**Hand-over after the customer visit: palletizing robot for sacks**

The customer builds bagging lines and sells them through dealers to feed and fertiliser mills, where sacks are still stacked by hand. They want a four-axis palletizing robot arm on a pedestal, with a bag gripper: 600 a year.

**Work**
- 250 kg on the tool face, gripper included, at 3,150 mm reach.
- Two sacks per trip, 50 kg each, 850 x 450 mm and 120 to 150 mm thick. They are woven, porous and dusty.
- 800 sacks an hour, two shifts.
- Sacks land 1.4 to 2.4 m from the robot's axis, at any angle round it, on pallet decks 150 mm high. Stacks reach 2.1 m above the floor.
- Sacks stay level within 1° and may drop 100 mm on release. None may fall if air or power fails, and the arm must then hold its load.

**Fits to**
- Two pick stations, 1,150 mm between centres, end to end. Rollers are 60 mm across at 160 mm pitch, with 120 mm free below their tops.
- Other grippers: flange to ISO 9409-1, 160 mm bolt circle.
- The customer's control cabinet: 400 V, 3.2 kW. Air at 6 bar.
- Concrete floor, 1.4 m square for the feet.

**Site and service**
- Electrics on the arm to IP67.
- Complete mass at most 2.7 t, for the dealers' fork trucks.
- A dealer must be able to change any motor on site with hand tools and a hoist, and free each axis by hand at the robot.

**Cost:** about €38,000 ex works, without cabinet.

**Shop:** machining, grinding and gear cutting, sheet metal, welding, paint and electronics assembly. Regular suppliers cover castings, forgings, mouldings, extrusions, springs, rubber and drive parts.

The designer's answer:

## What the stack asks of the arm

Links of 1,280 and 1,350 mm, a shoulder 300 mm ahead of the waist axis and a tool axis 260 mm beyond the wrist give the reach. With the elbow open to 160° the links span 2,590 mm, and 2,590 + 300 + 260 = 3,150 mm.

The pedestal is 520 mm high. With the gripper kept above the sacks already laid, the last layer at 2.4 m then needs the upper arm 11° above level, and the linkage allows 20°. From the floor the links would have to span 2,680 mm, past their 2,590. The other corners of the stack also lie inside the ranges: the lowest layer at 1.4 m needs axis 2 at 50° and axis 3 at 96°, against 85° and 120°.

## Five choices that set the layout

| Question | Taken | Set aside |
|---|---|---|
| Keeping sacks level | Two levelling rods over a triangle at the elbow | A driven wrist: 250 x 9.81 x 0.26 = 638 N m, more than the tool axis's reducer gives (550), so a larger drive at the arm's tip |
| Driving the upper arm | From the shoulder, by a 400 mm crank and a rod | Drive at the elbow: (25 + 57) kg x 9.81 x 1.28 m = 1.03 kN m more on axis 2, which has 0.27 to spare |
| Relieving axis 2 | Spring balancer, 6.1 to 23.9 kN | A counterweight. At 85° the springs give 23.9 x 0.31 = 7.4 kN m; on a 0.6 m tail that is 1,260 kg, and even half of it passes 2.7 t |
| Holding sacks | Finger combs from both sides, pads on top | Suction leaks through woven cloth; a side clamp squeezes the sack out of shape |
| Arm material | Hollow ductile iron | Aluminium is 2.6 times lighter but 2.4 times less stiff, so at equal stiffness it saves little and costs more |

## Torque, axis by axis

All reducers are cycloidal, with main bearings of their own.

| Axis | Asked, kN m | Reducer rated / peak | Motor through the gears |
|---|---|---|---|
| 1 waist | 2.5 for the payload | 4.3 / 10.8 | 30 N m x 180.1 = 5.4 |
| 2 lower arm | up to 4.63 held | 4.9 / 12.25 | 30 x 192.75 = 5.8 |
| 3 upper arm | up to 4.39 held | 4.9 / 12.25 | 5.8 |
| 6 tool | 0.26 | 0.55 / 1.5 | 8 x 81 = 0.65 |

- **Waist:** 80° in 1.8 s takes 1.72 rad/s², and 250 kg x 2.4² x 1.72 = 2.5 kN m. The arm's own inertia comes on top.
- **Tool:** it turns 90° in the same 1.8 s and the same way as the waist, so the two add: about 70 kg m² x (1.94 + 1.72) rad/s² = 0.26 kN m.
- **Axes 2 and 3:** the held torques are estimates, axis 2's with the balancer working.
- **Waist bearings:** they allow 29.4 kN m. Full reach asks an estimated 17.7 at rest and 25 in hard motion.
- **Base bolts:** eight M24 on an 800 mm circle see up to 4 x 25 / (8 x 0.8) = 16 kN each.
- **Brakes:** 72 N m x 192.75 = 13.9 kN m holds either arm with power off.

The elbow stops at 160° because the parallel rod's lever shrinks to 400 x sin 160° = 137 mm there, and its pull reaches 4.39 / 0.137 = 32 kN.

## Turning all round, with cables inside

A fixed stop would leave a dead sector. A lug on the waist ring therefore tips a pin over in its pocket, and the axis stops 1.6° past either end of ±180°.

The cables rise through a 100 mm bore in the waist and twist over 0.85 m between the base and a clamp on the mast: 180 / 0.85 = 212° a metre. A four-core cable of the main motors' size bears 160°, so those three are fed by single cores, which bear 320°. The wrist motor keeps a thinner four-core cable, whose life in twist is to be tested; if it breaks early, single cores must replace it too. Air and signals reach the tool through a rotary union.

The gripper can't turn everywhere. Its combs sweep 1,030 mm about the tool axis, and with the arm drawn back the balancer passes within 900 mm of it. The controller therefore turns the gripper only where it clears the robot, and brings the lower arm forward before a full turn. At 25° forward, with the upper arm level, the tool axis stands 2,450 mm from the waist's, and the combs stay 1,420 mm away from that.

## The gripper

Six fingers at 160 mm pitch pass between the rollers. Closed combs stand 516 mm apart, and the raised pads leave about 170 mm of height. Half a sack and one pad load a jaw with about (245 + 295) N x 0.10 m = 54 N m. At the 6 bar supplied, a 63 mm cylinder holds it with 1,870 N x 95 mm = 178 N m. Check valves keep the air in if the supply fails.

The frame is slotted aluminium profile with bought brackets. At this cost aim it needs no tooling, and a dealer can shift the pieces for another sack.

## Materials and processes at 600 a year

| Pieces | Material | Process, and what it asks |
|---|---|---|
| Base, waist ring, frame, arms, crank, parallel rod, triangle, gear covers | Ductile iron | Sand cast: draft, cored rooms, raised faces for machining |
| Wrist housing, motor covers | Aluminium A356 | Cast, milled |
| Pedestal | S235 tube and plate | Sawn, laser cut, welded; four pads faced afterwards |
| Levelling rods | S355 | Tube welded to turned eyes; both bored in one set-up |
| Pins, elbow shafts | 42CrMo4 | Turned, ground |
| Waist gears | 16MnCr5 | Hobbed, case-hardened |
| Balancer springs | Spring steel | Coiled, shot-peened |
| Gripper beams; plates | 6063-T6; 6061-T6 | Sawn; laser cut, drilled |
| Finger combs | Stainless 304 | Laser cut, tumbled, welded |
| Covers, guards | Steel sheet and plate | Laser cut, bent where needed |
| Brake sign | Stainless 304 | Laser cut and marked |
| Thrust rings | Acetal | Turned |
| Gaskets | NBR, foam | Die cut |

Patterns pay for themselves on the castings at this volume. The pedestal is straight tube, which a saw makes cheaply. Motors, reducers, bearings, cylinders, valves and union are bought. The three main motors are alike, so a dealer stocks one.

## Dust, boards and brakes

O-rings seal the motor flanges, gaskets their end covers. Two boards sit in a bay in the frame behind a foam-sealed cover. One reads the resolvers and the motors' thermistors. The other carries a sunk button for each brake, live only when the cabinet's key switch allows it.

From the mains alone the buttons would be dead in a power cut, and someone pinned by the arm could not be freed. A 24 V standby supply with a 7 Ah battery therefore ships with the robot, to be wired ahead of the key switch in the customer's cabinet. All four brakes draw 2.8 A, so even half the charge holds them open for 0.5 x 7 / 2.8 = 1.25 h. With its brake open the arm sinks: a steel sign beside the buttons, 160 x 154 mm and held by two of the cover's screws, says that the arm must hang from a hoist before a button is pressed.

## Building and servicing it

1. Weld the pedestal and face its pads.
2. Join frame, waist gearbox and base, and bolt them down.
3. Hoist lower arm and crank between the cheeks, then push in both reducers.
4. Hang the upper arm, and set its bearings with ground half shims.
5. Add parallel rod, wrist, levelling rods and balancer, then gripper and electrics.

A motor comes off outward with its gear, after four screws and two plugs; the waist motor also carries a cable clamp that must be freed. At the shoulder the oil stands above the motor's opening, so it is drained first. Its brake goes with it, so the arm is propped first. Gauge holes give each axis its zero again. A split collar must take the springs' force before the balancer comes off.

## Check against the brief

| Target | Verdict |
|---|---|
| 250 kg at 3,150 mm | Not shown, even at rest: axis 2 holds an estimated 4.63 of 4.9 kN m, 94% of its rating. The pieces must be weighed, the springs measured and the torque worked out again before release; above 4.9 the balancer needs stronger springs |
| Sack size | Met at 150 mm thick: 516 mm wide, about 170 high, combs 810 long. Whether the pads reach a sagging 120 mm sack is to be tested: they stop 373 - 237 = 136 mm above the finger tips, so for one that sags that far they must come 16 mm lower |
| 800 an hour | To be tested; the planned 7.7 s cycle, which lays both sacks at once, gives 935 |
| Two shifts | To be tested, after the lives of reducers, pivots, springs and twisted cables are worked out for this cycle |
| Stack, 1.4 to 2.4 m, all round | To be tested: the axes reach it, but in low layers at 1.4 m the open combs come close to the pedestal's rear corners. Beside pedestal and frame, sacks at 1.4 m can only lie across the arm: end-on, the combs would reach to 1,400 - 990 = 410 mm from the axis, and the pedestal begins at 480. The buyer has yet to say whether his patterns need them end-on there; if so, the pallets must be moved out, for a narrower pedestal would still leave the frame in the way |
| Level within 1° | To be tested; estimated tilt under load 4 mrad (0.23°) |
| Drop on release | Missed beside sacks already laid: the combs must open above them, so a sack falls 200 to 230 mm. On a clear layer it falls about 80. Question to the buyer: may sacks fall 230 mm there? If not, a gripper that holds each sack from its free side only, and draws its fingers out there, must be worked out and tried before it ships, and it will cost more: even shut, these combs stand (516 - 450) / 2 = 33 mm outside the sack, where its neighbour lies |
| Load held without power | Met by the brakes: 13.9 kN m against 4.63 on axis 2 and 4.39 on axis 3 |
| Sacks held without air or power | To be tested: the valves must be ordered to keep the jaws shut without current, and if the trapped air leaks away before the sacks can be taken off, the jaws need a lock |
| Pick stations, flange | Met: claws 1,150 mm apart; finger tips swing 360 - 278 = 82 mm below the sack's underside, with 120 free; 160 mm circle |
| 400 V, 3.2 kW | To be tested: swinging the payload alone peaks at 2.5 kN m x 1.55 rad/s = 3.9 kW. The cycle's mean draw must be worked out, and the cabinet must bear the peaks or the swings be slowed |
| Feet within 1.4 m | Met: 1.26 m |
| 2.7 t | Met: 2.24 t budgeted; the pieces add up to an estimated 2.39 |
| IP67 | To be tested; union and valve blocks are ordered to it, motors and jaw switches must be too |
| Motor change, hand release | Met, hand release in a power cut by the standby battery, which must be wired into the customer's cabinet before the robot is put to work. The arm must hang from a hoist before a button is pressed, as the sign beside the buttons says: with its brake open it sinks |
| €38,000 | Not costed, which must be done from suppliers' prices before release; served by tube pedestal, profile gripper, levelling rods and like motors |

What stays open:
- Full load at full speed and full reach is a short-time duty, guarded by the thermistors. These watch only the motors: how long the reducers bear it must be worked out, and the buyer asked whether that is long enough.
- The buffers are crash stops, and a crash at full speed is missed. A runaway above three quarters of full speed can bend their seats and overload the reducers, so the robot is inspected after any hit. Before the robot ships, buffers and seats must be sized for full speed, 1 / 0.75² = 1.8 times the energy, at a force the reducers bear and without taking range that the reach or the stack needs.
- The waist gears' flanks are not ground, and their case depth, and the backlash that hardening leaves all the way round, must be measured on the first sets.

Four of the changes named above are not in the model yet: it still has buffers and seats too weak for full speed, the gripper whose combs open on both sides, motors and jaw switches listed without IP67, and valves listed without the demand that they keep the jaws shut when the current fails. The standby supply belongs in the customer's cabinet, so the model and its parts list leave it out: it must be packed with each robot.

design.py (build123d, millimetres) builds the pieces and their assembly, and ends with product, the parts list, where each made piece names the folder of its shop programs. Part 1 of 5:

FILE: design.py
"""Four-axis palletizing robot, 250 kg at 3150 mm, on a pedestal and with a bag gripper.

The robot faces -X. Each link is drawn flat: its pivots run along Z, and +Z is the balancer's side.
A turned piece is two lists of (diameter, z), outside and inside. An outline is a list of corners (x, y, radius),
or of circles (x, y, radius) that a belt runs round, hollow where the radius is negative.
"""
import math
from bisect import bisect
from collections import defaultdict, namedtuple
from functools import cache
from itertools import accumulate

from build123d import *


Holes = namedtuple("Holes", "plane spots d depth kind")  # kind: through, countersunk, blind, flat, ream, ream blind, tap, tap through
Motor = namedtuple("Motor", "size length circle screw spigot shaft shaft_length key cover")
PITCH = {3: 0.5, 4: 0.7, 5: 0.8, 6: 1, 8: 1.25, 10: 1.5, 12: 1.75, 16: 2, 20: 2.5, 24: 3, 36: 2}
TAP_RUNOUT = 4  # pitches of drilled hole under a blind thread
LEAD_IN = 1
DIAMOND_LAND, DIAMOND_FLANK = 0.15, 30  # the second of two dowels is relieved to lands of this share of its diameter
SUNK_HEAD, COUNTERSINK = 17.92, 18.4  # ISO 10642 M8, just under the face

# O-rings: a thin cord in a chamfered corner, a thick one in a groove, each squeezed by about a fifth
CORNER_CORD, SEAL_CHAMFER, GROOVE_CORD, GROOVE_WIDE, GROOVE_DEEP = 2, 2.8, 3, 4, 2.3
CORNER_AT = SEAL_CHAMFER * (1 - math.sqrt(0.5))


def polar(radius, angle):
    return radius * math.cos(math.radians(angle)), radius * math.sin(math.radians(angle))


def ring(diameter, count, start=0, about=(0, 0)):
    """Places on a bolt circle."""
    return [(about[0] + x, about[1] + y) for x, y in (polar(diameter / 2, start + 360 * k / count) for k in range(count))]


def swung(at, angle):
    """The place, turned about the origin."""
    return tuple(Vector(at).rotate(Axis.Z, angle))[:2]


def four(x, y, about=(0, 0)):
    return [(about[0] + i * x, about[1] + j * y) for i, j in ((1, 1), (-1, 1), (-1, -1), (1, -1))]


def both(half):
    """Places or corners with their images across the X axis."""
    return [*half, *((x, -y, *rest) for x, y, *rest in reversed(half) if y)]


def holes(side, level, spots, d, depth, kind):
    """Holes into the face that looks toward side and lies at level; spots are the other two coordinates, in the order x, y, z."""
    k = "XYZ".index(side[1])
    normal = Vector(*(float(side[0] + "1") * (i == k) for i in range(3)))
    plane = Plane(Vector(*(level * (i == k) for i in range(3))), x_dir=(0, 1, 0) if k == 0 else (1, 0, 0), z_dir=normal)
    return Holes(plane, [tuple(plane.to_local_coords(Vector(*s[:k], level, *s[k:])))[:2] for s in spots], d, depth, kind)


AXIS_1, AXIS_2, AXIS_3, AXIS_6 = -10, -40, -1, 2
RANGE_1, RANGE_2, RANGE_3, RANGE_6 = (-180, 180), (-42, 85), (-20, 120), (-300, 300)  # the controller also keeps axis 3 within 70 of axis 2, and turns axis 6 right round only with the arm forward
SHOULDER = (-300, 815)
LOWER_ARM, UPPER_ARM, CRANK = 1280, 1350, 400
WRIST_OUT, WRIST_DOWN = 260, 247
HORN = polar(510, 145)
LEVEL_ARM = polar(520, 32)  # its rod clears the cheek and the triangle's hub while either buffer of axis 2 is squeezed
BALANCER_FOOT = polar(310, 105)
ROD_PLANE, LEVEL_PLANE, BALANCER_PLANE = 85, -230, 290

# Zero: at these angles a gauge passes two reamed holes, one in each piece that the axis joins, and the turn count is set
SYNC, GAUGE = {1: 0, 2: -30, 3: -10, 6: 0}, 10
GAUGE_AT = {2: (170, 195), 3: (254, -125), 6: (0, 175)}

# Pedestal
PEDESTAL, PEDESTAL_X, TOP_PLATE = 1160, 100, 25
PEDESTAL_HEIGHT = 520
POST, POST_WALL, POST_CORNER = 150, 5, 8
FOOT, FOOT_THICK, ANCHOR, ANCHOR_AT = 250, 15, 22, 100
FACED, FACED_PAD, GUIDE_PIN, BEARER_Y = 2, 180, 16, 280  # four pads are faced after welding, over two bearers
LEG, RAIL = PEDESTAL_HEIGHT + FACED - TOP_PLATE - FOOT_THICK, PEDESTAL - 2 * POST

# Pivots: sealed spherical roller bearings BS2-2208, self-locking nuts GUK, retaining rings DIN 472
PIN, BEARING, BEARING_WIDE, BEARING_SHOULDER = 40, 80, 28, 72
SNUG, TIGHT, PRESS, DRIVEN = 0.015, 0.025, 0.05, 0.1  # journals m5, bearing seats N7, pins in their lugs, thin sleeves
SLIP, PILOT_PLAY, FORK_PLAY, MESH_PLAY = 0.04, 0.2, 0.1, 0.02  # the last in the two pilots between a motor and its reducer
SEAT = BEARING - TIGHT
SPACER, SPACER_D, LUG, FORK, PAD = 16, 50, 40, 180, 58
PIN_HEAD, PIN_HEAD_THICK = SPACER_D, 5
NUT, NUT_THICK, NUT_PITCH = 58, 9, 1.5
CLIP_GROOVE, CLIP_SLOT, CLIP_THICK = 83.5, 2.65, 2.5
EYE, EYE_WIDE, EYE_SOCKET = 118, 48, 8
THRUST, THRUST_FLANGE, THRUST_SPIGOT, THRUST_PLAY = 88, 3, 6, 0.15  # acetal rings keep each link from rolling by more than 0.4 degrees
LEVEL_TUBE, LEVEL_WALL = 40, 4
CHEEK_GAP = BEARING_WIDE / 2 + SPACER  # from the middle of an eye to its lug
FORK_GAP = CHEEK_GAP + FORK_PLAY
THRUST_FACE = CHEEK_GAP - THRUST_FLANGE - THRUST_PLAY

# Base
BASE_FRONT, BASE_REAR, BASE_HALF, BASE_FOOT, BASE_BOX, BASE_TOP = -440, 665, 425, 90, 235, 222
BASE_WALL, BASE_RELIEF, BASE_DRAFT, NECK_ROOF, CHANNEL = 16, 6, 2, 185, 92
BASE_PLAN = both([(BASE_REAR, BASE_HALF, 24), (-245, BASE_HALF, 90), (-405, 255, 90), (BASE_FRONT, 0, 1000)])
BASE_WALLS = both([(BASE_REAR, BASE_HALF, 24), (315, BASE_HALF, 16), (315, 385, 16), (625, 385, 20), (625, 128, 20), (345, 128, 14), (345, CHANNEL, 14), (625, CHANNEL, 10)])
BASE_NECK = [(0, 80), (322, 80), (240, 118, 50), (228, 160, 14), (204, 170, 14), (200, BASE_TOP), (0, BASE_TOP)]
BASE_DOME = [(0, 60), (305, 60), (222, 102, 30), (208, 146, 10), (182, 156, 10), (180, NECK_ROOF, 8), (0, NECK_ROOF)]
DOWEL_LINE = 45
BASE_BOLTS, BASE_DOWELS = ring(800, 4, 37.5) + ring(800, 4, 52.5), ring(800, 2, DOWEL_LINE)
HUMP, HUMP_AT, HUMP_TOP = (300, 96), (30, 374), 112
BASE_PAD, BASE_SEAT, WAIST_SEAT, COLLAR_SEAT = 397, BASE_FOOT - 2, BASE_TOP - 4, BASE_TOP - 10
CONNECTOR_FACE = Plane((BASE_REAR, 0, BASE_RELIEF), x_dir=(0, 1, 0), z_dir=(polar(1, BASE_DRAFT)[0], 0, polar(1, BASE_DRAFT)[1]))
CONNECTOR_HEIGHT, CONNECTOR_WINDOW, CONNECTOR_PLATE, SHEET = 130, (164, 124), (230, 170), 4
INLETS = {"power": (0, 30), "signal": (-48, -30), "tool": (0, -30), "air": (48, -30)}
INLET_HOLES, POWER_CUTOUT, POWER_SCREWS, INLET_DEEP = {"signal": 25, "tool": 16, "air": 16}, (84, 36), four(51.5, 16), 36
POWER_MODULE = (14, 34, 12)  # one for each motor
COVER_SHEET, GUARD_TOP, GUARD_HALF, GUARD_DROP, GUARD_SLOPE = 2, (290, 390), 131, 132, 68
GUARD_SEAT = BASE_BOX - COVER_SHEET  # the cover laps over the guard
BASE_COVER = both([(655, 414, 12), (590, 414, 12), (470, GUARD_HALF, 20), (GUARD_TOP[1] - 10, GUARD_HALF, 4)])

# Stop of axis 1: the waist ring's lug tips a pin over in its pocket, so that it stops 1.6 degrees past either end of the range
STOP, STOP_AT, STOP_ENDS, STOP_LEAN, STOP_WALL, STOP_SLOT = 40, (330, 136), (-25, 190), 18, (84, 248), (48, 124)
STOP_LUG, STOP_LUG_OUT, STOP_PLAY = 40, 345, 1.2

# Waist: hollow cycloidal reducer of the 700 size behind a spur stage. Its bearings allow 29.4 kN m; full reach asks 17.7 at rest and 25 at 0.43 g
WAIST_CARRIER, WAIST_BODY, WAIST_FLANGE, WAIST_FLANGE_Z, WAIST_END = 340, 410, 485, (308, 338), 345
WAIST_CASE_BOLTS, WAIST_OUT_BOLTS, GEAR_BOLTS = ring(455, 24, 3.75), ring(280, 12, 15), ring(152, 6)
MODULE, PINION_TEETH, GEAR_TEETH, BACKLASH, WAIST_RATIO = 3, 23, 125, 0.12, 33.14  # as hobbed; the case's growth takes up half of the backlash
GEAR_Z, GEAR_WIDE, GEAR_BORE, PINION_WIDE, PINION_LONG, PINION_HUB = 372, 25, 130, 29, 69, 60
WAIST_MOTOR = (MODULE * (PINION_TEETH + GEAR_TEETH) / 2, 0)
TUBE, TUBE_BORE, TUBE_COLLAR, TUBE_TOP, SEAL, SEAL_WIDE = 110, 100, 138, 438, 130, 12
COLLAR_LEAD, COLLAR_ANGLE, COLLAR_EDGE = 1, 20, 0.3  # the O-ring goes onto the collar over a lead-in with round edges, after ISO 3601-2
FRAME_BOTTOM, RING_BOSSES, RING_BOSS_Z, RING_RADIUS, RING_BOSS_OUT, RING_BOSS_WIDE = 360, 24, 285, 280, 298, 50
RING_BOLTS, RING_CLAMPS, RING_DOWELS, DOWEL_SUNK = ring(544, RING_BOSSES, 7.5), ring(538, 4), ring(534, 2, DOWEL_LINE), 18
RING_ROOM, RING_SEAL, PINION_ROOM = WAIST_FLANGE + 12, 512, 90
DRAIN_ANGLE, DRAIN_SEAT, PLUG_THREAD = -63.75, 248, 16
WAIST_FILL, WAIST_DRAIN, WAIST_SUMP = (70, -120), polar(230, DRAIN_ANGLE), polar(233, DRAIN_ANGLE)
RING_OUTSIDE = [(0, 226), (216, 226), (250, 246, 30), (256, RING_BOSS_Z), (RING_RADIUS - 2, RING_BOSS_Z), (RING_RADIUS, FRAME_BOTTOM), (0, FRAME_BOTTOM)]

# Servomotors with 180 and 130 flanges
MAIN_MOTOR = Motor(size=180, length=200, circle=200, screw=12, spigot=114.3, shaft=35, shaft_length=79, key=10, cover=40)
WRIST_MOTOR = Motor(size=130, length=140, circle=145, screw=8, spigot=110, shaft=22, shaft_length=55, key=6, cover=30)
MOTOR_FLANGE, MOTOR_RIB, MOTOR_COVER_WALL, SOCKET_LONG, PLUG_LONG = 16, 6, 5, 12, 36
POWER_SOCKET, SIGNAL_SOCKET = 23, 17
MOTOR_GASKET, MOTOR_GASKET_GAP, DRAW_GRIP, SHAFT_COLLAR = 1, 0.8, 15, 10.5

# Shoulder: cycloidal reducers of the 500 size; their covers
CHEEK, CHEEK_IN, CHEEK_PLATE, OUTPUT_FACE, PILOT_DEEP = 300, 196, 272, 188, 4
ARM_CARRIER, ARM_BODY, ARM_FLANGE, ARM_FLANGE_THICK, ARM_RATIO = 250, 284, 325, 25, 192.75
ARM_CASE_BOLTS, ARM_OUT_BOLTS, COVER_BOLTS = ring(305, 24, 7.5), ring(210, 18), ring(408, 12, 15)
CHEEK_HUB, HUB_SEALS = 264, {"Inner hub seal": 178, "Outer hub seal": 238}
COVER, COVER_RIM, COVER_HIGH, COVER_SEAT, NOTCH = 440, 26, 76, 12, 34
COVER_OUTSIDE = [(COVER, 0), (COVER, COVER_RIM - 3), (COVER - 6, COVER_RIM), (372, COVER_RIM), (356, 54), (330, 64), (250, COVER_HIGH)]
COVER_BORE, COVER_ROOF = ARM_FLANGE, 42
COVER_INSIDE = [(COVER_BORE + 2 * SEAL_CHAMFER, 0), (COVER_BORE, SEAL_CHAMFER), (COVER_BORE, COVER_ROOF), (MAIN_MOTOR.spigot, COVER_ROOF),
                (MAIN_MOTOR.spigot, COVER_HIGH - SEAL_CHAMFER), (MAIN_MOTOR.spigot + 2 * SEAL_CHAMFER, COVER_HIGH)]
OIL_PLUGS, OIL_SEAT = [polar(152, -97), polar(152, 155)], 62

# Frame
FRAME_FLOOR, GEAR_ROOF, DECK, MOTOR_SEAT, FRONT_WALL = 388, 412, 430, 450, 570
FRAME_SIDE = [(-420, 396, 30), (-70, 396, 30), (-10, 575, -30), (-42, 625, 26), (-44, 700, 28), (*SHOULDER, 242)]
FRAME_POCKET = [(-412, 408, 20), (-80, 408, 20), (-80, 700, 20), (*SHOULDER, 220)]
DECK_PLAN = both([(328, 0, 0), (322, 110, 30), (240, CHEEK - 4, 0), (-100, CHEEK - 4, 0)])
FRONT_WINDOW = [(-120, 402, 25), (150, 402, 25), (185, 490, 40), (130, 548, 25), (-80, 548, 25), (-135, 490, 40)]
SIDE_WINDOW, SIDE_WINDOW_AT = (156, 68), (-283, 442)
RIM_WINDOW, RIM_WINDOW_Y, RIM_WINDOW_ANGLE = (88, 56), 232, 161
LIFTING, LIFTING_MOUTH = [(-69, 396), (205, 396)], 26
CHEEK_RIB = [(-452, 585, 11), (-398, 430, 11)]
BOARD_WINDOW, BOARD_COVER, BOARD_BAY, BAY_WALL, BAY_ENTRY, BAY_FACE, GLAND = (290, 116), (330, 156), (-235, 502), 10, (234, 502), -30, 40
LINK_CABLE, MOTOR_CABLE, GLAND_GRIP = 8.5, 7.3, 0.4
GLAND_WAYS = dict(zip(("link", "board 1", "board 2", "board 3", "board 6"), ring(22, 5, 90)))  # a hole for each cable
BALANCER_PIN = (SHOULDER[0] + BALANCER_FOOT[0], SHOULDER[1] + BALANCER_FOOT[1])
LEVEL_PIN = (SHOULDER[0] + LEVEL_ARM[0], SHOULDER[1] + LEVEL_ARM[1])
BALANCER_LUG = [(*BALANCER_PIN, 48), (-450, 930, 20), (-270, 1010, 20)]
LUG_TOP = round(BALANCER_PIN[1]) + 38
LEVEL_LUG = [(*LEVEL_PIN, 48), (-230, 1010, 20), (-80, 760, 20)]
BAY_SHEET, GASKET, GASKET_GAP = 3, 2.5, 1.6
MAST_Y, MAST_THICK, MAST_BEND, MAST_FOOT, CLAMP_OUT, POST_OUT = 92, 8, 12, (44, 116, 150), 22, 60
MAST_OUTLINE = [(116, 520, 20), (92, 800, 60), (142, 960, 30), (142, 1008, 14), (82, 1008, 14), (24, 810, 20),
                (-36, 810, 12), (-36, 764, 12), (8, 720, 20), (8, 570, 10), (44, 540, 10)]  # its head leans out of the lower arm's way
WAIST_EYE, WAIST_CLAMP, FALL_CLAMP = (26, 596), (100, 990), (124, 990)  # the trunk twists over 0.85 m along axis 1, 210 degrees a metre
ARM_CLAMP, CHEEK_CLAMP = (-14, 786), {"-Y": (-140, 462), "+Y": (-100, 640)}
DAMPER, DAMPER_HIGH, BACK_BUFFER = 40, 24, 80
BUFFER, BUFFER_FOOT, BUFFER_SCREWS = (170, 70, 36), (210, 70, 6), [(-95, 0), (95, 0)]  # solid polyurethane of 90 Shore A
FRONT_STOP, DECK_STOP = Plane(Pos(-453, 58, 557) * Rot(0, 5, 90)), Plane((-80, -92, MOTOR_SEAT))  # square to the lower arm and the counterweight as they land
BACK_STOP, DECK_PAD = (-375, 146, 521), (216, 74)
CROSSBAR = [(-470, FRONT_WALL), (-470, 548), (-462, 548), (-425, 510, 16), (BACK_STOP[0] - 4, 510, 8), (BACK_STOP[0] - 4, FRONT_WALL, 8)]  # it carries both stops of axis 2 to the cheeks

# Lower arm: rows are x, y0, y1, z0, z1, fullness, parting
ARM_WALL, LOWER_PARTING, FOOT_FACE, HEAD_FACE, CABLE_SLOT = 14, -40, 56, 115, 76
LOWER_ROWS = [(x, y0, y1, z0, z1, n, LOWER_PARTING) for x, y0, y1, z0, z1, n in [
    (-232, -232, 232, -182, 44, 6), (20, -230, 232, -182, 44, 6), (200, -150, 230, -180, 44, 5.5), (380, -72, 218, -174, 48, 5),
    (700, -58, 188, -152, 72, 5), (1000, -76, 156, -122, 100, 5), (1180, -88, 112, -108, 108, 6), (1265, -90, 92, -108, 108, 6), (1370, -90, 90, -108, 108, 6)]]
LOWER_ENDS = dict(start=(232, "z"), end=(90, "z"), draft=3)
LOWER_WINDOWS = {"foot": (450, 72, 20), "neck": (860, 52, 54)}  # and the level of the cable clamp behind each
LOWER_BOSSES = [(230, 150), (230, -50), (1060, 90), (1060, -25)]
CRANK_BEARING, ELBOW_BEARING = (120, 180, 46), (60, 110, 38)  # 23024 and 33212
CRANK_FLOAT = 2  # the crank's journal slides in its bearing, so only the reducers place the two links
ELBOW_FACE, ELBOW_SEAL, ELBOW_CAP, ELBOW_CORE = 103, 10, 100, 94  # each bearing lies in grease between a lip seal and a cap
ELBOW_FLOOR = ELBOW_FACE - ELBOW_BEARING[2]
CAP_FLOOR = ELBOW_FLOOR - ELBOW_SEAL - 2
BACK = Plane.XY.rotated((0, 0, -90 - RANGE_2[0]))  # lies as the frame does when the arm leans right back
SPUR_DAMPER = (BACK_STOP[0] - SHOULDER[0] + BACK_BUFFER + 6, BACK_STOP[2] - SHOULDER[1], -BACK_STOP[1])  # its buffer meets the frame's crossbar
SPUR_Z = (LOWER_PARTING - CABLE_SLOT + 10, -176)
SPUR_OUTLINE = [(SPUR_DAMPER[0], -130), (SPUR_DAMPER[0], -336, 4), (41, -336, 12), (130, -100)]
STOP_RIBS, STOP_RIB = [(126, 210), (166, 210)], (100, 12)  # inside the wall that lands on the front buffer
ARM_DAMPERS, DAMPER_PAD, PAD_DRAFT = [(374, -62, 22), (902, -50, 20)], 44, 1.5  # crank and tail meet them when axis 3 is 70.5 from axis 2
CLAMP_BOSS, ROOT_CLAMP, ROOT_TILT = 26, (-402, 176, -66), -10  # the clamp points at the opening over the elbow

# Crank, counterweight, parallel rod
CRANK_PLATE, CRANK_FORK, CRANK_NECK, CRANK_BORE = (134, 184), (10, 190), 146, 70
CRANK_OUTLINE = [(0, 0, 205), (398, -82, 28), (CRANK, 0, 50)]
CRANK_PRONG = [(270, -80, 20), (400, -80, 20), (CRANK, 0, 50)]
WEIGHT_SEAT, WEIGHT_PAD, WEIGHT_Z = -104, 130, (27, 127)
WEIGHT_X, WEIGHT_WIDE, WEIGHT_END, WEIGHT_SLOPE = 320, 160, -228, 20
WEIGHT_BOLTS, WEIGHT_GRIP = [(290, 77), (360, 77)], 76
ROD_ROWS = [(30, -40, 40, -21, 21, 4, 0), (130, -36, 36, -23, 23, 4, 0), (640, -40, 40, -24, 24, 4, 0), (1150, -36, 36, -23, 23, 4, 0), (1250, -40, 40, -21, 21, 4, 0)]

# Upper arm
UPPER_WALL, SADDLE, SADDLE_IN, STUB_SEAT, STUB_FLANGE, STUB_FLANGE_THICK = 11, 170, 120, 80, 148, 17
SHIM, SHIM_GAP = 1, 12  # two halves, ground to the gap as measured, preload the elbow's bearings; they slide in with the stub in place
STUB_TRACK = 75  # the lip seal's track passes the saddle's bore without touching it
STUB_TOP = SADDLE + SHIM + STUB_FLANGE_THICK
UPPER_ROWS = [(x, y0, y1, -z, z, n, 0) for x, y0, y1, z, n in [
    (-1410, -58, 58, 84, 6), (-1330, -58, 66, 84, 6), (-1130, -40, 128, 86, 5), (-830, 4, 208, 92, 5), (-450, 66, 286, 96, 5),
    (-250, 86, 322, 98, 5), (-50, 108, 352, 98, 5), (90, 122, 362, 98, 5), (190, 128, 318, 96, 5), (285, 124, 205, 90, 5)]]
UPPER_ENDS = dict(start=(58, "z"), end=(14, "flat"))
SADDLE_OUTLINE = [(-345, 84, 20), (-345, 72, 20), (-290, -100, -150), (0, 0, 86), (170, -62, -80), (280, 70, 40), (228, 148, 30)]
SADDLE_ROOM = [(-420, -150, 0), (420, -150, 0), (420, 70, 0), (210, 150, 40), (-420, 60, 0)]
TAIL_OUTLINE = [(170, 50, 28), (292, -32, -46), (CRANK, 0, 60), (232, 146, 30)]
WINDOW, WINDOW_RIM, WINDOW_TILT, UPPER_WINDOWS = (230, 66), (266, 102), 9.5, [(-580, 168), (-128, 238)]
UPPER_BOSSES = [(-756, 161), (-744, 98), (-1254, 46), (-1242, -14)]
BRACKET_PADS = [(-402, 198), (-1186, 34)]
WRIST_BEARING, WRIST_SHOULDER, PIVOT_SEAL = (PIN, BEARING, 32), 17, 8  # two 33208 back to back
CONE_FACE = WRIST_SHOULDER + WRIST_BEARING[2]
TONGUE, WRIST_GAP = CONE_FACE + 1 + PIVOT_SEAL, 62
STUB_BOLTS, STUB_SUNK = ring(122, 12, 15), 10.5  # M10 of class 12.9 keep the flange shut to 13 kN m

# Triangle
TRIANGLE_HUB, TRIANGLE_Z = 124, (LEVEL_PLANE - CHEEK_GAP - LUG, -190)
TRIANGLE_WEB = (TRIANGLE_Z[0] + 6, TRIANGLE_Z[0] + LUG - 6)
TRIANGLE_SLEEVE = TRIANGLE_Z[1] - TRIANGLE_Z[0] - 2 * BEARING_WIDE

# Balancer, along Z from its upper pin
CAN, CAN_BORE, CAN_THREAD, CAN_PITCH, CAN_Z, CAN_SCREWED = 200, 184, 188, 2, (50, 745), 28
HEAD_TOP, END_THICK, RAM, RAM_THREAD, GUIDE, PISTON_THICK = -72, 12, 70, 48, 80, 24
RAM_LONG, EAR_LONG, EAR_THREAD, EAR_SCREWED = 665, 200, 36, 52
PISTON, PISTON_HUB, BAND, BAND_Z = 183, (95, 26), 1.5, (-13.7, -4)
SPRING_STEP, END_HUB = (135, 6), 16  # at each end a step centres the outer spring and bears the inner one, which a hub centres
SPRING_GUIDE, SPRING_GUIDE_LONG, TOMMY, TOMMY_AT, TOMMY_PIN = 90, 280, 16, 60, 85  # a sleeve on the rod keeps the inner spring straight
RELIEF, RAM_RELIEF, CAN_RELIEF = 3.2, 15, 12  # a set screw in the relief of each thread keeps it from unscrewing
WIPER, GREASE_GROOVE, GREASE_WIDE, NIPPLE_AT = 7, 96, 4, (-48, 0)
SPRINGS = {"Outer spring": (180, 22, 12.5, 700, 0), "Inner spring": (128, 16, 17, 670, SPRING_STEP[1])}  # outside, wire, turns, free length, height of its seats: 6.1 to 23.9 kN together
BALANCER_LINE = Vector(BALANCER_FOOT) - Vector(polar(LOWER_ARM, 90 + AXIS_2))
PISTON_FACE = BALANCER_LINE.length - EAR_LONG - RAM_LONG
SPRING_FITTED = CAN_Z[1] - CAN_SCREWED - PISTON_FACE

# Wrist: cycloidal reducer of the 80 size
DRUM, DRUM_Y, WRIST_SEAT, WRIST_PLATE = 280, (-205, -120), -180, 20
WRIST_CARRIER, WRIST_BODY, WRIST_FLANGE, WRIST_FLANGE_THICK, WRIST_RATIO = 160, 190, 222, 20, 81
WRIST_CASE_BOLTS, WRIST_OUT_BOLTS, WRIST_PLATE_BOLTS, DRUM_HOLES = ring(206, 12, 15), ring(128, 12, 15), ring(252, 8, 22.5), ring(260, 4)
WRIST_END, WRIST_SEAL, WRIST_BORE, WRIST_PORTS = -135, 179, 39, ring(162, 4)[2:]  # one port fills, the other vents and shows the level; the oil drains through the carrier's bore and the tool disc
WRIST_LIP = WRIST_END - DRUM_Y[1] + 0.2  # the plate seals on the reducer's case, inside its bolts
WRIST_SKIRT = WRIST_LIP - 8  # and is centred on it
HORN_Z = (LEVEL_PLANE + CHEEK_GAP, LEVEL_PLANE + CHEEK_GAP + LUG)
HORN_OUTLINE = [(*HORN, 52), (-334, -176, 24), (-52, -156, 44), (-38, -116, 44), (-160, -16, -40), (-230, 50, 24)]
TONGUE_WEB, TONGUE_OUTLINE = 54, [(0, 0, 58), (-84, -62, 30), (-125, -112, -10), (-150, -134, 12), (-150, -191, 12), (-52, -156, 47)]
TONGUE_WALL, TONGUE_ROOM = 28, [(-96, -240), (-40, -240), (-40, -170, 60), (2, -70, 16), (-96, -70, 16)]  # the tongue is a box, open below
YOKE, HORN_FOOT = [(-38, -116, 34), (-52, -156, 34)], ((200, 68), (-246, -157))  # the yoke takes the level rod's pull from the horn straight to the tongue
DRUM_BLEND = [(100, 30), (160, 30), (160, TONGUE_WEB - 2), (134, TONGUE_WEB + 3, 24), (110, 84)]  # between the drum and the tongue, on the horn's side
HORN_BOSSES, HORN_PAD, WRIST_CLAMP = [(-362, 210), (-360, 152)], (-384, 246), (-56, -58)
DISC, DISC_THICK, DISC_PILOT, DISC_CIRCLE = 200, 30, 100, ring(160, 12, 90)  # ISO 9409-1-160-11-M12
TOOL_DOWEL, TOOL_BOLTS, BOSS_HIGH, BOSS_SHANK = DISC_CIRCLE[:1], DISC_CIRCLE[1::2], 6, 25
DISC_RECESS, DISC_SEAL, DRAIN_PLUG, BOSS_BORE = 8, 80, 12, 18

# Gripper, about the middle of the tool face: a claw for one bag on each end of two beams; profiles of the 40 series, slot 8
PROFILE, SLOT, SLOT_LIP, SLOT_WIDE, SLOT_DEEP, PROFILE_BORE = 40, 8.2, 4.3, 20, 12.2, 6.8
BEAM_X, BEAM_LONG, CLAW_Y, CROSS_Y, CROSS_LONG, GUSSET, CORNER = 118, 1880, 575, 200, 720, (76, 60, 9), (38, 20, 4)  # brackets: size, screw, wall
HEAVY_WASHER = 4
ADAPTER, ADAPTER_THICK = (2 * BEAM_X + PROFILE, 400), 20
JAW_X, JAW_SHAFT, JAW_HUB, BLOCK_HEIGHT, BLOCK_BOLTS, BLOCK_FOOT = 242, 25, 24, 36.5, 105, 15  # pillow blocks UCP205
JAW_Z = -ADAPTER_THICK - BLOCK_HEIGHT
SWING_Y, SWING_THICK, SWING_THROAT, BAR, BAR_WALL, BAR_X, BAR_Z, BAR_LONG = 315, 20, -36, 25, 2, 40, (-106, -206), 830
BAR_BACK, BAR_CAP = BAR_X + BAR / 2, 2
SWING_OUTLINE = [(-36, JAW_HUB, 4), (-36, SWING_THROAT, 4), (BAR_BACK, SWING_THROAT, 50), (BAR_BACK, -230, 3), (74, -230, 6), (82, -115, 60), (79, -32, 16), (22, JAW_HUB, 16)]
FINGERS, FINGER_PITCH, FINGER_THICK = 6, 160, 10
FINGER_OUTLINE = [(BAR_BACK, -84, 3), (16, -84, 6), (16, -270, 22), (-40, -284, 100), (-156, -316, 3), (-156, -324, 3), (-20, -303, 100), (BAR_BACK, -298, 26)]
LEVER, RAM_Y, RAM_HEEL, RAM_EYE, RAM_PIN = polar(100, 78), 130, (-60, 10), 20, 16
RAM_BORE, RAM_STROKE, RAM_BARREL = 63, 60, (72, 30, 180)  # 178 N m hold a jaw shut against the 55 of bag and pads; the tips open to 590
PRESSER, PRESSER_TOP, PRESSER_OUT, PRESSER_STROKE, PRESSER_PLATE, PRESSER_RODS, PRESS_PAD = (84, 42, 112), -28, 70, 75, 12, 27, (210, 70, 10)
HANGER, HANGER_SCREWS, PRESSER_SCREWS = 6, [(-12, 0), (12, 0)], four(14, 24, (0, -90))
HANGER_OUTLINE = [(y, x, r) for x, y, r in both([(18, 26, 3), (-36, 26, 3), (-66, 42, 3), (-140, 42, 3)])]
PRESSER_Y = CROSS_Y - PROFILE / 2 - HANGER - PRESSER[1] / 2
UNION, UNION_HIGH, UNION_BOLTS, UNION_PORTS = (DISC + PILOT_PLAY, 240, 280), 36, four(54, 97), four(20, 109)
TORQUE_PIN = DRUM_HOLES[2]  # the union rides on the tool disc; a pin in a slot only keeps its stator from turning
VALVE, VALVE_PLATE, FEED_X = (160, 60, 50), (ADAPTER[0], 60), 75

# Boards
MEASURING_BOARD, BRAKE_BOARD, BOARD_THICK, STUD, BOARD_EDGE = (150, 96), (62, 96), 1.6, 10, 6
STANDOFF = BAY_SHEET + STUD
MEASURING_AT, BRAKE_AT, BATTERY_AT, BUTTONS = (-60, 0), (106, 0), (51, 0), [(18, y) for y in (-33, -11, 11, 33)]
BUTTON_GUARD, BUTTON_WELL = (34, 102, 8), 16
SIGN, SIGN_AT, SIGN_SHEET = (160, 154), (20, 0), 1  # beside the buttons, under the cover's two middle screws
BRAKE_AMPS, BATTERY_HIGH, BUTTON_HIGH, BUTTON_GAP = {1: 0.8, 2: 0.8, 3: 0.8, 6: 0.4}, 21, 5, 0.6
CONTROLLER_LINK = "TXP TXN RXP RXN GND GND GND +24V BUTTON BUTTON RELEASE RELEASE SCREEN".split()
BRAKE_LINK = "BUTTON BUTTON BRAKE1 BRAKE2 BRAKE3 BRAKE6 GND RELEASE RELEASE".split()


def motor_nets(axis):
    """The pins of a motor's signal plug: resolver, brake, and the PTC in its winding, each on a twisted pair; and the screen."""
    return [f"EXC{axis}", "GND", f"SIN{axis}", f"SINLO{axis}", f"COS{axis}", f"COSLO{axis}", f"BRAKE{axis}", "GND", f"PTC{axis}", "GND", "SCREEN"]


def board_holes(size, about=(0, 0)):
    return four(size[0] / 2 - BOARD_EDGE, size[1] / 2 - BOARD_EDGE, about)


def moved(spots, by):
    return [(x + by[0], y + by[1]) for x, y in spots]


# Holes, piece by piece. None that takes a screw passes an oil seal. Those named "clamping" and "vents" hold a casting on the mill
PAD_TOP = TOP_PLATE - FACED
TOP_HOLES = {
    "clamping": holes("+Z", TOP_PLATE, four(330, 110, (-PEDESTAL_X, 0)), 8.5, TOP_PLATE, "through"),
    "pads": holes("+Z", TOP_PLATE, ring(2 * BASE_PAD, 4, 45, (-PEDESTAL_X, 0)), FACED_PAD, FACED, "flat"),
    "bolts": holes("+Z", PAD_TOP, moved(BASE_BOLTS, (-PEDESTAL_X, 0)), 24, PAD_TOP, "tap through"),
    "dowels": holes("+Z", PAD_TOP, moved(BASE_DOWELS, (-PEDESTAL_X, 0)), GUIDE_PIN, PAD_TOP, "ream")}
BEARER_HOLES = [holes("+Y", POST / 2, [(y - math.copysign(BEARER_Y, y), x - PEDESTAL_X) for x, y in BASE_BOLTS], 30, POST_WALL, "through")]  # for the bolts' tips, on either side
COVER_SCREWS, GUARD_SCREWS, PLATE_SCREWS = both([(612, 405), (645, 250), (450, 110)]), both([(372, 110)]), four(102, 72)
BASE_CLAMP, EARTH_SCREW, LOCK_WASHER = (400, 0), (400, 58), 0.7
BASE_HOLES = {
    "clamping": holes("+Z", BASE_FOOT, both([(-360, 120), (540, 300)]), 8.5, BASE_WALL, "through"),
    "seats": holes("+Z", BASE_FOOT, BASE_BOLTS, 48, BASE_FOOT - BASE_SEAT, "flat"),
    "bolts": holes("+Z", BASE_SEAT, BASE_BOLTS, 25, BASE_SEAT, "through"),
    "carrier": holes("+Z", WAIST_SEAT, WAIST_OUT_BOLTS, 17.5, WAIST_SEAT - NECK_ROOF, "through"),
    "carrier seats": holes("-Z", NECK_ROOF, WAIST_OUT_BOLTS, 30, 2, "flat"),
    "dowels": holes("-Z", 0, BASE_DOWELS, GUIDE_PIN, 22, "ream blind"),
    "cover": holes("+Z", BASE_BOX, COVER_SCREWS, 6, 14, "tap"),
    "guard": holes("+Z", GUARD_SEAT, GUARD_SCREWS, 6, 14, "tap"),
    "stop": holes("+X", STOP_AT[0] + STOP_WALL[0] / 2 - 4, [(0, STOP_AT[1])], GUIDE_PIN, STOP_WALL[0] - 8, "ream"),
    "gauge": holes("+Y", 202, [(0, 202)], GAUGE, 14, "ream blind"),
    "plate": Holes(CONNECTOR_FACE, moved(PLATE_SCREWS, (0, CONNECTOR_HEIGHT)), 6, 14, "tap"),
    "clamp": holes("+Z", 26, [BASE_CLAMP], 8, 20, "tap through"),
    "earth": holes("+Z", 26, [EARTH_SCREW], 6, 20, "tap through"),
    **{f"lifting {side}": holes(side, way * BASE_HALF, [(0, 48), (362, 190)], 16, 42, "tap through") for side, way in (("+Y", 1), ("-Y", -1))}}
RING_HOLES = {
    "case": holes("+Z", WAIST_FLANGE_Z[0], WAIST_CASE_BOLTS, 12, 24, "tap"),
    "clamping": holes("+Z", FRAME_BOTTOM, RING_CLAMPS, 8.5, FRAME_BOTTOM - RING_BOSS_Z, "through"),
    "clamping seats": holes("+Z", FRAME_BOTTOM, RING_CLAMPS, 16, 8, "flat"),
    "drain seat": holes("-Z", BASE_TOP, [WAIST_DRAIN], NOTCH, DRAIN_SEAT - BASE_TOP, "flat"),
    "drain": holes("-Z", DRAIN_SEAT, [WAIST_DRAIN], 8.5, WAIST_FLANGE_Z[0] - DRAIN_SEAT, "through"),
    "drain plug": holes("-Z", DRAIN_SEAT, [WAIST_DRAIN], PLUG_THREAD, 20, "tap"),
    "sump": holes("+Z", WAIST_FLANGE_Z[0], [WAIST_SUMP], 30, 5, "flat"),
    "gauge": holes("+Y", 255, [(0, 272)], GAUGE, 12, "ream blind"),
    "frame": holes("+Z", FRAME_BOTTOM, RING_BOLTS, 13.5, FRAME_BOTTOM - RING_BOSS_Z, "through"),
    "seats": holes("-Z", RING_BOSS_Z, RING_BOLTS, 20, 15, "flat"),
    "vents": holes("+Z", FRAME_BOTTOM, ring(534, 4, 45), 6.8, FRAME_BOTTOM - RING_BOSS_Z, "through"),
    "dowels": holes("+Z", FRAME_BOTTOM, RING_DOWELS, 8, DOWEL_SUNK, "ream blind"),
    **{f"stop {k}": Holes(Plane((*at, RING_BOSS_Z + 36), z_dir=(*at, 0)), [(0, 0)], 12, 23, "tap through") for k, at in enumerate(ring(2 * RING_BOSS_OUT, RING_BOSSES, 7.5))}}  # for stops that shorten the range
BOARD_SCREWS = four(156, 69) + [(0, 69), (0, -69)]
MAST_SCREWS = [(60, 130), (100, 130)]
FRAME_HOLES = {
    **{f"{name} {side}": holes(side, way * level, spots, d, depth, kind) for side, way in (("+Y", 1), ("-Y", -1)) for name, level, spots, d, depth, kind in (
        ("clamping", CHEEK - 4, [(-44, 625), (-46, 690), (-462, 610), (-415, 410)], 8.5, CHEEK - 4 - CHEEK_IN, "through"),
        ("case", CHEEK, moved(ARM_CASE_BOLTS, SHOULDER), 12, 23, "tap"),
        ("cover", CHEEK, moved(COVER_BOLTS, SHOULDER), 12, CHEEK - CHEEK_PLATE, "tap through"),
        ("lifting", CHEEK - 1, LIFTING, 20, 36, "tap"))},  # for the 30 shank of DIN 580 M20
    "balancer pin": holes("-Y", CHEEK_GAP - BALANCER_PLANE, [BALANCER_PIN], PIN, LUG, "ream"),
    "level pin": holes("+Y", CHEEK, [LEVEL_PIN], PIN, LUG, "ream"),
    "gauge 2": holes("+Y", CHEEK - 7, moved([GAUGE_AT[2]], SHOULDER), GAUGE, LUG - 10, "ream"),
    "gauge 3": holes("-Y", 4 - CHEEK, moved([GAUGE_AT[3]], SHOULDER), GAUGE, CHEEK - 4 - CHEEK_IN, "ream"),
    "rating plate": holes("-Y", 1 - CHEEK, [(-281, 546)], 5, 10, "tap"),
    "board cover": holes("+Y", CHEEK, moved(BOARD_SCREWS, BOARD_BAY), 6, 14, "tap"),
    "clamping": holes("-Z", FRAME_BOTTOM, both([(-360, 100), (-360, 50), (-360, 150), (-320, 100), (265, 170)]), 8.5, DECK - FRAME_BOTTOM, "through"),
    "ring": holes("-Z", FRAME_BOTTOM, RING_BOLTS, 12, 24, "tap"),
    "dowels": holes("-Z", FRAME_BOTTOM, RING_DOWELS, 8, 16, "ream blind"),
    "fill seat": holes("+Z", DECK, [WAIST_FILL], NOTCH, 2, "flat"),
    "fill": holes("+Z", DECK - 2, [WAIST_FILL], PLUG_THREAD, DECK - 2 - GEAR_ROOF, "tap through"),
    "motor": holes("+Z", MOTOR_SEAT, ring(MAIN_MOTOR.circle, 4, 45, WAIST_MOTOR), 12, 22, "tap"),
    **{f"cable clamp {side}": holes(side, way * (CHEEK - 4), [CHEEK_CLAMP[side]], 8, CHEEK - 4 - CHEEK_PLATE, "tap through") for side, way in (("+Y", 1), ("-Y", -1))},
    "gland": holes("+X", BAY_FACE, [BAY_ENTRY], GLAND, 62, "through"),
    "front buffer": Holes(FRONT_STOP, BUFFER_SCREWS, 8, 25, "tap through"),
    "deck buffer": Holes(DECK_STOP, BUFFER_SCREWS, 8, 18, "tap"),
    "mast": holes("+Z", MOTOR_SEAT, MAST_SCREWS, 8, 16, "tap")}
LOWER_HOLES = {
    "near": holes("+Z", 108, LOWER_BOSSES, 8.5, 108, "through"),
    "far": holes("-Z", -184, LOWER_BOSSES, 8.5, 108, "through"),
    **{name: holes("-Z", seat, [(x, y)], 8, 12, "tap") for name, (x, y, seat) in LOWER_WINDOWS.items()},
    **{f"damper {k}": Holes(Plane(at, z_dir=(0, *polar(1, 180 - PAD_DRAFT))), [(0, 0)], 8, 12, "tap") for k, at in enumerate(ARM_DAMPERS)},
    "spur": Holes(Plane(BACK.from_local_coords(SPUR_DAMPER), z_dir=-BACK.x_dir), [(0, 0)], 12, 24, "tap"),
    "gauge": holes("-Z", -180, [swung(GAUGE_AT[2], -90 - SYNC[2])], GAUGE, 26, "ream"),
    "output": holes("-Z", -OUTPUT_FACE, ARM_OUT_BOLTS, 16, 31, "tap")}
CRANK_HOLES = {
    "clamping": holes("+Z", CRANK_PLATE[1], [(-170, 0), (40, 170), (40, -170), (300, 40)], 8.5, CRANK_PLATE[1] - CRANK_PLATE[0], "through"),
    "output": holes("+Z", OUTPUT_FACE, ARM_OUT_BOLTS, 16, 32, "tap"),
    "pin": holes("+Z", CRANK_FORK[1], [(CRANK, 0)], PIN, FORK, "ream"),
    "gauge": holes("+Z", CRANK_PLATE[1], [swung(GAUGE_AT[3], -SYNC[3])], GAUGE, 20, "ream blind"),
    "weight": holes("-Y", WEIGHT_SEAT, WEIGHT_BOLTS, 16, 28, "tap")}
WEIGHT_HOLES = [holes("+Y", WEIGHT_SEAT, WEIGHT_BOLTS, 17.5, WEIGHT_GRIP, "through"), holes("-Y", -260, WEIGHT_BOLTS, 26, 260 + WEIGHT_SEAT - WEIGHT_GRIP, "flat")]
ROD_HOLES = [holes("+Z", EYE_WIDE / 2, four(LOWER_ARM / 2 - 64, 20, (LOWER_ARM / 2, 0)), 6.8, EYE_WIDE, "through")]
BOSS_FACE = 99
UPPER_HOLES = {
    **{f"{name} {side}": holes(side, way * level, spots, d, depth, kind) for side, way in (("+Z", 1), ("-Z", -1)) for name, level, spots, d, depth, kind in (
        ("bosses", BOSS_FACE, UPPER_BOSSES + [(x, y + k) for x, y in BRACKET_PADS for k in (-22, 22)], 8, 38, "tap through"),
        ("stub", SADDLE, STUB_BOLTS, 10, 26, "tap"),
        ("clamping", SADDLE - 6, [(-200, 62), (110, 60)], 8.5, SADDLE - 6 - SADDLE_IN, "through"))},
    "lifting": holes("+Z", SADDLE, [(230, 142)], 10, 16, "tap"),
    "tail pin": holes("+Z", SADDLE, [(CRANK, 0)], PIN, FORK, "ream"),
    "wrist pin": holes("-Z", -FORK / 2, [(-UPPER_ARM, 0)], PIN, FORK / 2 - WRIST_GAP, "ream"),
    "head of the wrist pin": holes("+Z", FORK / 2, [(-UPPER_ARM, 0)], SPACER_D, FORK / 2 - WRIST_GAP, "ream")}
TRIANGLE_HOLES = {
    "clamping": holes("+Z", TRIANGLE_WEB[1], [(-290, 225), (255, 185), (-80, 50), (80, 50)], 8.5, LUG - 12, "through"),
    "pins": holes("+Z", TRIANGLE_Z[0] + LUG, [HORN, LEVEL_ARM], PIN, LUG, "ream")}
WRIST_HOLES = {
    "horn": holes("+Z", HORN_Z[1], ring(32, 2, 0, HORN_PAD) + HORN_BOSSES + [(-240, -20)], 8, LUG - 5, "tap through"),
    "clamping": holes("+Z", TONGUE_WEB, [(-82, -40)], 8.5, 2 * TONGUE_WEB, "through"),
    "pin": holes("+Z", HORN_Z[1], [HORN], PIN, LUG, "ream"),
    "plate": holes("+Y", DRUM_Y[1], moved(WRIST_PLATE_BOLTS, (-WRIST_OUT, 0)), 8, 18, "tap"),
    "case": holes("+Y", WRIST_SEAT, moved(WRIST_CASE_BOLTS, (-WRIST_OUT, 0)), 8, WRIST_SEAT - DRUM_Y[0], "tap through"),
    "stay": holes("-Y", DRUM_Y[0], moved(DRUM_HOLES, (-WRIST_OUT, 0)), 6.8, DRUM_Y[1] - DRUM_Y[0], "through"),
    "cable clamp": holes("-Z", -TONGUE, [WRIST_CLAMP], 8, 14, "tap"),
    "gauge": holes("-Y", -200, [(GAUGE_AT[6][0] - WRIST_OUT, -GAUGE_AT[6][1])], GAUGE, 16, "ream blind"),
    "union": holes("-Y", DRUM_Y[0], moved([TORQUE_PIN], (-WRIST_OUT, 0)), 8, 16, "ream blind")}
COVER_HOLES = [
    holes("+Z", COVER_RIM, COVER_BOLTS, NOTCH, COVER_RIM - COVER_SEAT, "flat"), holes("+Z", COVER_SEAT, COVER_BOLTS, 13.5, COVER_SEAT, "through"),
    holes("+Z", COVER_HIGH, ring(MAIN_MOTOR.circle, 4, 45), 12, 20, "tap"),
    holes("+Z", COVER_HIGH, OIL_PLUGS, NOTCH, COVER_HIGH - OIL_SEAT, "flat"), holes("+Z", OIL_SEAT, OIL_PLUGS, PLUG_THREAD, OIL_SEAT - COVER_ROOF, "tap through"),
    holes("+Z", COVER_RIM, ring(412, 2, 94), 8, COVER_RIM, "tap through")]  # two threads to jack it off by
GEAR_HOLES = [holes("+Z", GEAR_WIDE, GEAR_BOLTS, 9, GEAR_WIDE, "through")]
STUB_HOLES = [holes("+Z", STUB_TOP, STUB_BOLTS, 11, STUB_FLANGE_THICK, "through"), holes("+Z", STUB_TOP, ring(130, 2), 8, STUB_FLANGE_THICK, "tap through"),  # two threads to jack it out by
              holes("+Z", STUB_TOP, STUB_BOLTS, 18, STUB_SUNK, "flat")]
WRIST_PLATE_HOLES = [holes("+Z", WRIST_PLATE, WRIST_PLATE_BOLTS, 8.5, WRIST_PLATE, "through"), holes("+Z", WRIST_PLATE, ring(WRIST_MOTOR.circle, 4, 45), 8, 16, "tap"),
                     holes("+Z", WRIST_PLATE, WRIST_PORTS, 8.5, WRIST_PLATE - WRIST_LIP, "through"), holes("+Z", WRIST_PLATE, WRIST_PORTS, PLUG_THREAD, 19, "tap")]
DISC_HOLES = [holes("-Z", 0, WRIST_OUT_BOLTS, 18, 12, "flat"), holes("-Z", 12, WRIST_OUT_BOLTS, 11, DISC_THICK - 12, "through"),
              holes("-Z", 0, DISC_CIRCLE[1:], 12, 18, "tap"), holes("-Z", 0, TOOL_DOWEL, 12, 16, "ream blind"),
              holes("-Z", DISC_RECESS, [(0, 0)], PLUG_THREAD, DISC_THICK - DISC_RECESS, "tap through")]
ADAPTER_SCREWS = four(BEAM_X, 180) + four(BEAM_X, 130)
ADAPTER_HOLES = [holes("+Z", 0, TOOL_BOLTS, 13.5, ADAPTER_THICK, "through"), holes("+Z", 0, ADAPTER_SCREWS + UNION_BOLTS, 9, ADAPTER_THICK, "through"),
                 holes("+Z", 0, UNION_PORTS, 24, ADAPTER_THICK, "through"), holes("+Z", 0, TOOL_DOWEL, 12, ADAPTER_THICK, "ream"), holes("+Z", 0, [(0, 0)], BOSS_SHANK, ADAPTER_THICK, "ream"),
                 holes("+Z", 0, [GAUGE_AT[6]], GAUGE, ADAPTER_THICK, "ream")]
CROSS_HOLES = [holes("+Y", PROFILE / 2, [(0, -BEAM_X), (0, BEAM_X)], 8.2, PROFILE, "through")]

LEVER_Y = -RAM_Y - RAM_EYE / 2 - SWING_THICK / 2
SHAFT_END = SWING_Y + SWING_THICK / 2
SHAFT_HOLES = [holes(side, JAW_SHAFT / 2, spots, 8, JAW_SHAFT, "ream") for side, spots in (("+Y", [(0, -SWING_Y), (0, SWING_Y)]), ("+X", [(0, -LEVER_Y)]))]
SHAFT_HOLES += [holes(side, way * SHAFT_END, [(0, 0)], 6, 2, "blind") for side, way in (("+Z", 1), ("-Z", -1))]  # centre holes
HUB_BORE = holes("+Z", SWING_THICK, [(0, 0)], JAW_SHAFT, SWING_THICK, "ream")
SWING_HOLES = [HUB_BORE, holes("+Y", JAW_HUB, [(0, SWING_THICK / 2)], 8, JAW_HUB - SWING_THROAT, "ream"), holes("-X", BAR_BACK, [(z, SWING_THICK / 2) for z in BAR_Z], 8, 30, "tap through")]
LEVER_HOLES = [HUB_BORE, holes("-X", -JAW_HUB, [(0, SWING_THICK / 2)], 8, 2 * JAW_HUB + 2, "ream"), holes("+Z", SWING_THICK, [LEVER], 12, SWING_THICK, "tap through")]
BAR_HOLES = [holes("-X", -BAR / 2, [(0, -SWING_Y), (0, SWING_Y)], d, depth, "through") for d, depth in ((9, BAR), (14, BAR_WALL))]  # the heads pass the near wall
HEEL_BLOCK, HEEL_SCREWS = ((-104, -29, 0), (16, 16, CROSS_Y - PROFILE / 2 - RAM_Y - RAM_EYE / 2)), [(x, -RAM_HEEL[1]) for x in (-90, -62, -34)]  # opposite corners
HEEL_THICK = HEEL_BLOCK[1][2]
HEEL_HOLES = [holes("+Z", HEEL_THICK, [(0, 0)], 12, HEEL_THICK, "tap through"), holes("+Z", HEEL_THICK, HEEL_SCREWS, 9, HEEL_THICK, "through")]
INLET_ROWS = [holes("+Z", SHEET, moved(POWER_SCREWS, INLETS["power"]), 4, SHEET, "tap through"), *(holes("+Z", SHEET, [INLETS[k]], d, SHEET, "tap through") for k, d in INLET_HOLES.items())]
MAST_HOLES = [holes("-Y", MAST_Y, [WAIST_EYE, WAIST_CLAMP, FALL_CLAMP, ARM_CLAMP], 8, MAST_THICK, "tap through")]
EYE_HOLES = [holes("+X", EYE / 2, [(0, 0)], LEVEL_TUBE + 0.25, EYE_SOCKET, "flat")]
PAD_SCREWS, VALVE_SCREWS, VALVE_PLATE_SCREWS = [(-13, 10), (13, -10)], [(-60, 0), (60, 0)], [(-BEAM_X, 0), (BEAM_X, 0)]
PAD_HOLES = [holes("-Z", 0, PAD_SCREWS, 9, PRESS_PAD[2], "countersunk")]  # the face that presses the bag is flat


def plain(d, z0, z1, edge=0.5):
    """A length of one diameter with broken edges; a bore takes a negative edge."""
    return [(d - 2 * edge, z0), (d, z0 + abs(edge)), (d, z1 - abs(edge)), (d - 2 * edge, z1)]


def nut_end(z):
    """The relief and the thread M40 x 1.5 for a lock nut that bears at z."""
    return [(PIN + SNUG, z - 4), (PIN - 2.4, z - 4), (PIN - 2.4, z), (PIN, z), (PIN, z + 11), (PIN - 2.4, z + 12)]


def thrust_ring(seat):
    """It is pressed into an eye, about whose middle it is drawn; it also holds the spacer until the pin is in."""
    face, end = -EYE_WIDE / 2, THRUST_SPIGOT - EYE_WIDE / 2
    return [*plain(THRUST, -THRUST_FACE, face), (seat + DRIVEN, face), (seat + DRIVEN, end - 1), (seat - 2, end)], plain(SPACER_D + 0.4, -THRUST_FACE, end, -0.5)


def sleeve(length):
    """It lies between two inner rings; its belly keeps it near the axis until the pin is in."""
    return [(SPACER_D, 0), (BEARING_SHOULDER - 2, 4), (BEARING_SHOULDER - 2, length - 4), (SPACER_D, length)], plain(PIN + 0.2, 0, length, -1)


def spring_seat(high):
    """The step and the hub, so high, on which the balancer's springs stand."""
    (step, rise), hub = SPRING_STEP, PISTON_HUB[0]
    return [(step, 0), *plain(step, 0, rise, 1)[2:], (hub, rise), *plain(hub, rise, high, 2)[2:]]


PIN_ROOT = [*plain(PIN_HEAD, -PIN_HEAD_THICK, 0), (PIN + PRESS, 0), (PIN + PRESS, LUG - 4), (PIN + SNUG, LUG - 4)]
STUB = [(ELBOW_BEARING[0] - 2, ELBOW_FLOOR), (ELBOW_BEARING[0] - SNUG, ELBOW_FLOOR + 1), (ELBOW_BEARING[0] - SNUG, ELBOW_FACE),  # the journal slides in its cone, g5
        (STUB_TRACK - 4, ELBOW_FACE), (STUB_TRACK, ELBOW_FACE + 4), (STUB_TRACK, SADDLE_IN), (STUB_SEAT - 2, SADDLE_IN), (STUB_SEAT + SNUG, SADDLE_IN + 2),
        (STUB_SEAT + SNUG, SADDLE + SHIM), *plain(STUB_FLANGE, SADDLE + SHIM, STUB_TOP)]
EYE_BORE = [(SEAT, BEARING_WIDE / 2), (CLIP_GROOVE, BEARING_WIDE / 2), (CLIP_GROOVE, BEARING_WIDE / 2 + CLIP_SLOT), (SEAT, BEARING_WIDE / 2 + CLIP_SLOT), (SEAT, EYE_WIDE / 2 - 1), (SEAT + 2, EYE_WIDE / 2)]
EYE_IN, EYE_OUT = BALANCER_PLANE - BEARING_WIDE / 2, BALANCER_PLANE + BEARING_WIDE / 2
CAN_FLOOR = CAN_Z[1] - CAN_SCREWED
END_NOSE = CAN_FLOOR - END_HUB
GREASE_Z, WRIST_STEP = CAN_Z[1] + END_THICK - WIPER - GREASE_WIDE - 2, FORK / 2 - CONE_FACE
TURNED = {
    "Rod pin": ([*PIN_ROOT, *nut_end(LUG + SPACER + BEARING_WIDE)], None),
    "Fork pin": ([*PIN_ROOT, (PIN + SNUG, FORK - 5), (PIN - 3, FORK)], None),
    "Wrist pin": ([(SPACER_D - 2, 0), (SPACER_D + SNUG, 1), (SPACER_D + SNUG, WRIST_STEP - 2), (SPACER_D - 2, WRIST_STEP), (PIN + SNUG, WRIST_STEP), *nut_end(FORK)], None),
    "Pin washer": (plain(PIN_HEAD, 0, PIN_HEAD_THICK), [(11, 0), (11, PIN_HEAD_THICK)]),
    "Spacer": ([(THRUST - 6, 0), (THRUST, 1), (THRUST, THRUST_FLANGE), (SPACER_D, THRUST_FLANGE), *plain(SPACER_D, 0, SPACER)[2:]], plain(PIN + 0.2, 0, SPACER, -0.5)),
    "Wrist spacer": (plain(SPACER_D, CONE_FACE, WRIST_GAP), plain(PIN + 0.2, CONE_FACE, WRIST_GAP, -0.5)),
    "Small thrust ring": thrust_ring(BEARING_SHOULDER),
    "Large thrust ring": thrust_ring(SEAT),
    "Triangle sleeve": sleeve(TRIANGLE_SLEEVE),
    "Wrist sleeve": sleeve(2 * WRIST_SHOULDER),  # ground 0.04 shorter than the gap as measured, it sets the preload; the nut draws the cones hard against it
    "Balancer shaft": ([*STUB, (THRUST, STUB_TOP, 4), (THRUST, EYE_IN - SPACER + THRUST_FLANGE), (SPACER_D, EYE_IN - SPACER + THRUST_FLANGE), (SPACER_D, EYE_IN - 1), (SPACER_D - 2, EYE_IN),
                        (PIN - SNUG, EYE_IN), (PIN - SNUG, EYE_OUT - 1.5), (PIN - 2, EYE_OUT - 0.5)], None),  # the bearing slips on, and the washer clamps it
    "Triangle shaft": ([*STUB, (SPACER_D, STUB_TOP, 1), (SPACER_D, -TRIANGLE_Z[1]), (PIN + SNUG, -TRIANGLE_Z[1]), *nut_end(-TRIANGLE_Z[0])], None),
    "Rod eye": (plain(EYE, -EYE_WIDE / 2, EYE_WIDE / 2, 2), [*((d, -z) for d, z in reversed(EYE_BORE)), *EYE_BORE]),  # alike on both sides, so that a rod's two are bored in one set-up
    "Cable tube": ([(TUBE - 2, NECK_ROOF), (TUBE + DRIVEN, NECK_ROOF + 2), (TUBE + DRIVEN, COLLAR_SEAT), (TUBE_COLLAR, COLLAR_SEAT), (TUBE_COLLAR, WAIST_SEAT - COLLAR_LEAD, COLLAR_EDGE),
                    (TUBE_COLLAR - 2 * COLLAR_LEAD * math.tan(math.radians(COLLAR_ANGLE)), WAIST_SEAT, COLLAR_EDGE), (TUBE, WAIST_SEAT),
                    (TUBE, TUBE_TOP - 3), (TUBE - 2, TUBE_TOP)], plain(TUBE_BORE, NECK_ROOF, TUBE_TOP, -2)),
    "Gear cover": (COVER_OUTSIDE, COVER_INSIDE),
    "Centre gear": (plain(MODULE * (GEAR_TEETH + 2), 0, GEAR_WIDE), plain(GEAR_BORE, 0, GEAR_WIDE, -1)),
    "Waist pinion": ([*plain(MODULE * (PINION_TEETH + 2), 0, PINION_WIDE), (PINION_HUB, PINION_WIDE), *plain(PINION_HUB, 0, PINION_LONG, 1)[2:]], plain(MAIN_MOTOR.shaft, 0, PINION_LONG, -0.5)),
    "Balancer tube": ([(CAN, CAN_Z[0]), (CAN, CAN_Z[1])],
                      [(CAN_THREAD, CAN_Z[0]), (CAN_THREAD, CAN_Z[0] + CAN_SCREWED + 5), (CAN_BORE, CAN_Z[0] + CAN_SCREWED + 5), (CAN_BORE, CAN_FLOOR - 5), (CAN_THREAD, CAN_FLOOR - 5), (CAN_THREAD, CAN_Z[1])]),
    "Balancer head": ([(90, HEAD_TOP), (CAN, HEAD_TOP + 8, 48), (CAN, CAN_Z[0]), (CAN_THREAD - RELIEF, CAN_Z[0]), (CAN_THREAD - RELIEF, CAN_Z[0] + CAN_RELIEF), (CAN_THREAD, CAN_Z[0] + CAN_RELIEF),
                       (CAN_THREAD, CAN_Z[0] + CAN_SCREWED - 1.5), (CAN_THREAD - 3, CAN_Z[0] + CAN_SCREWED)], None),
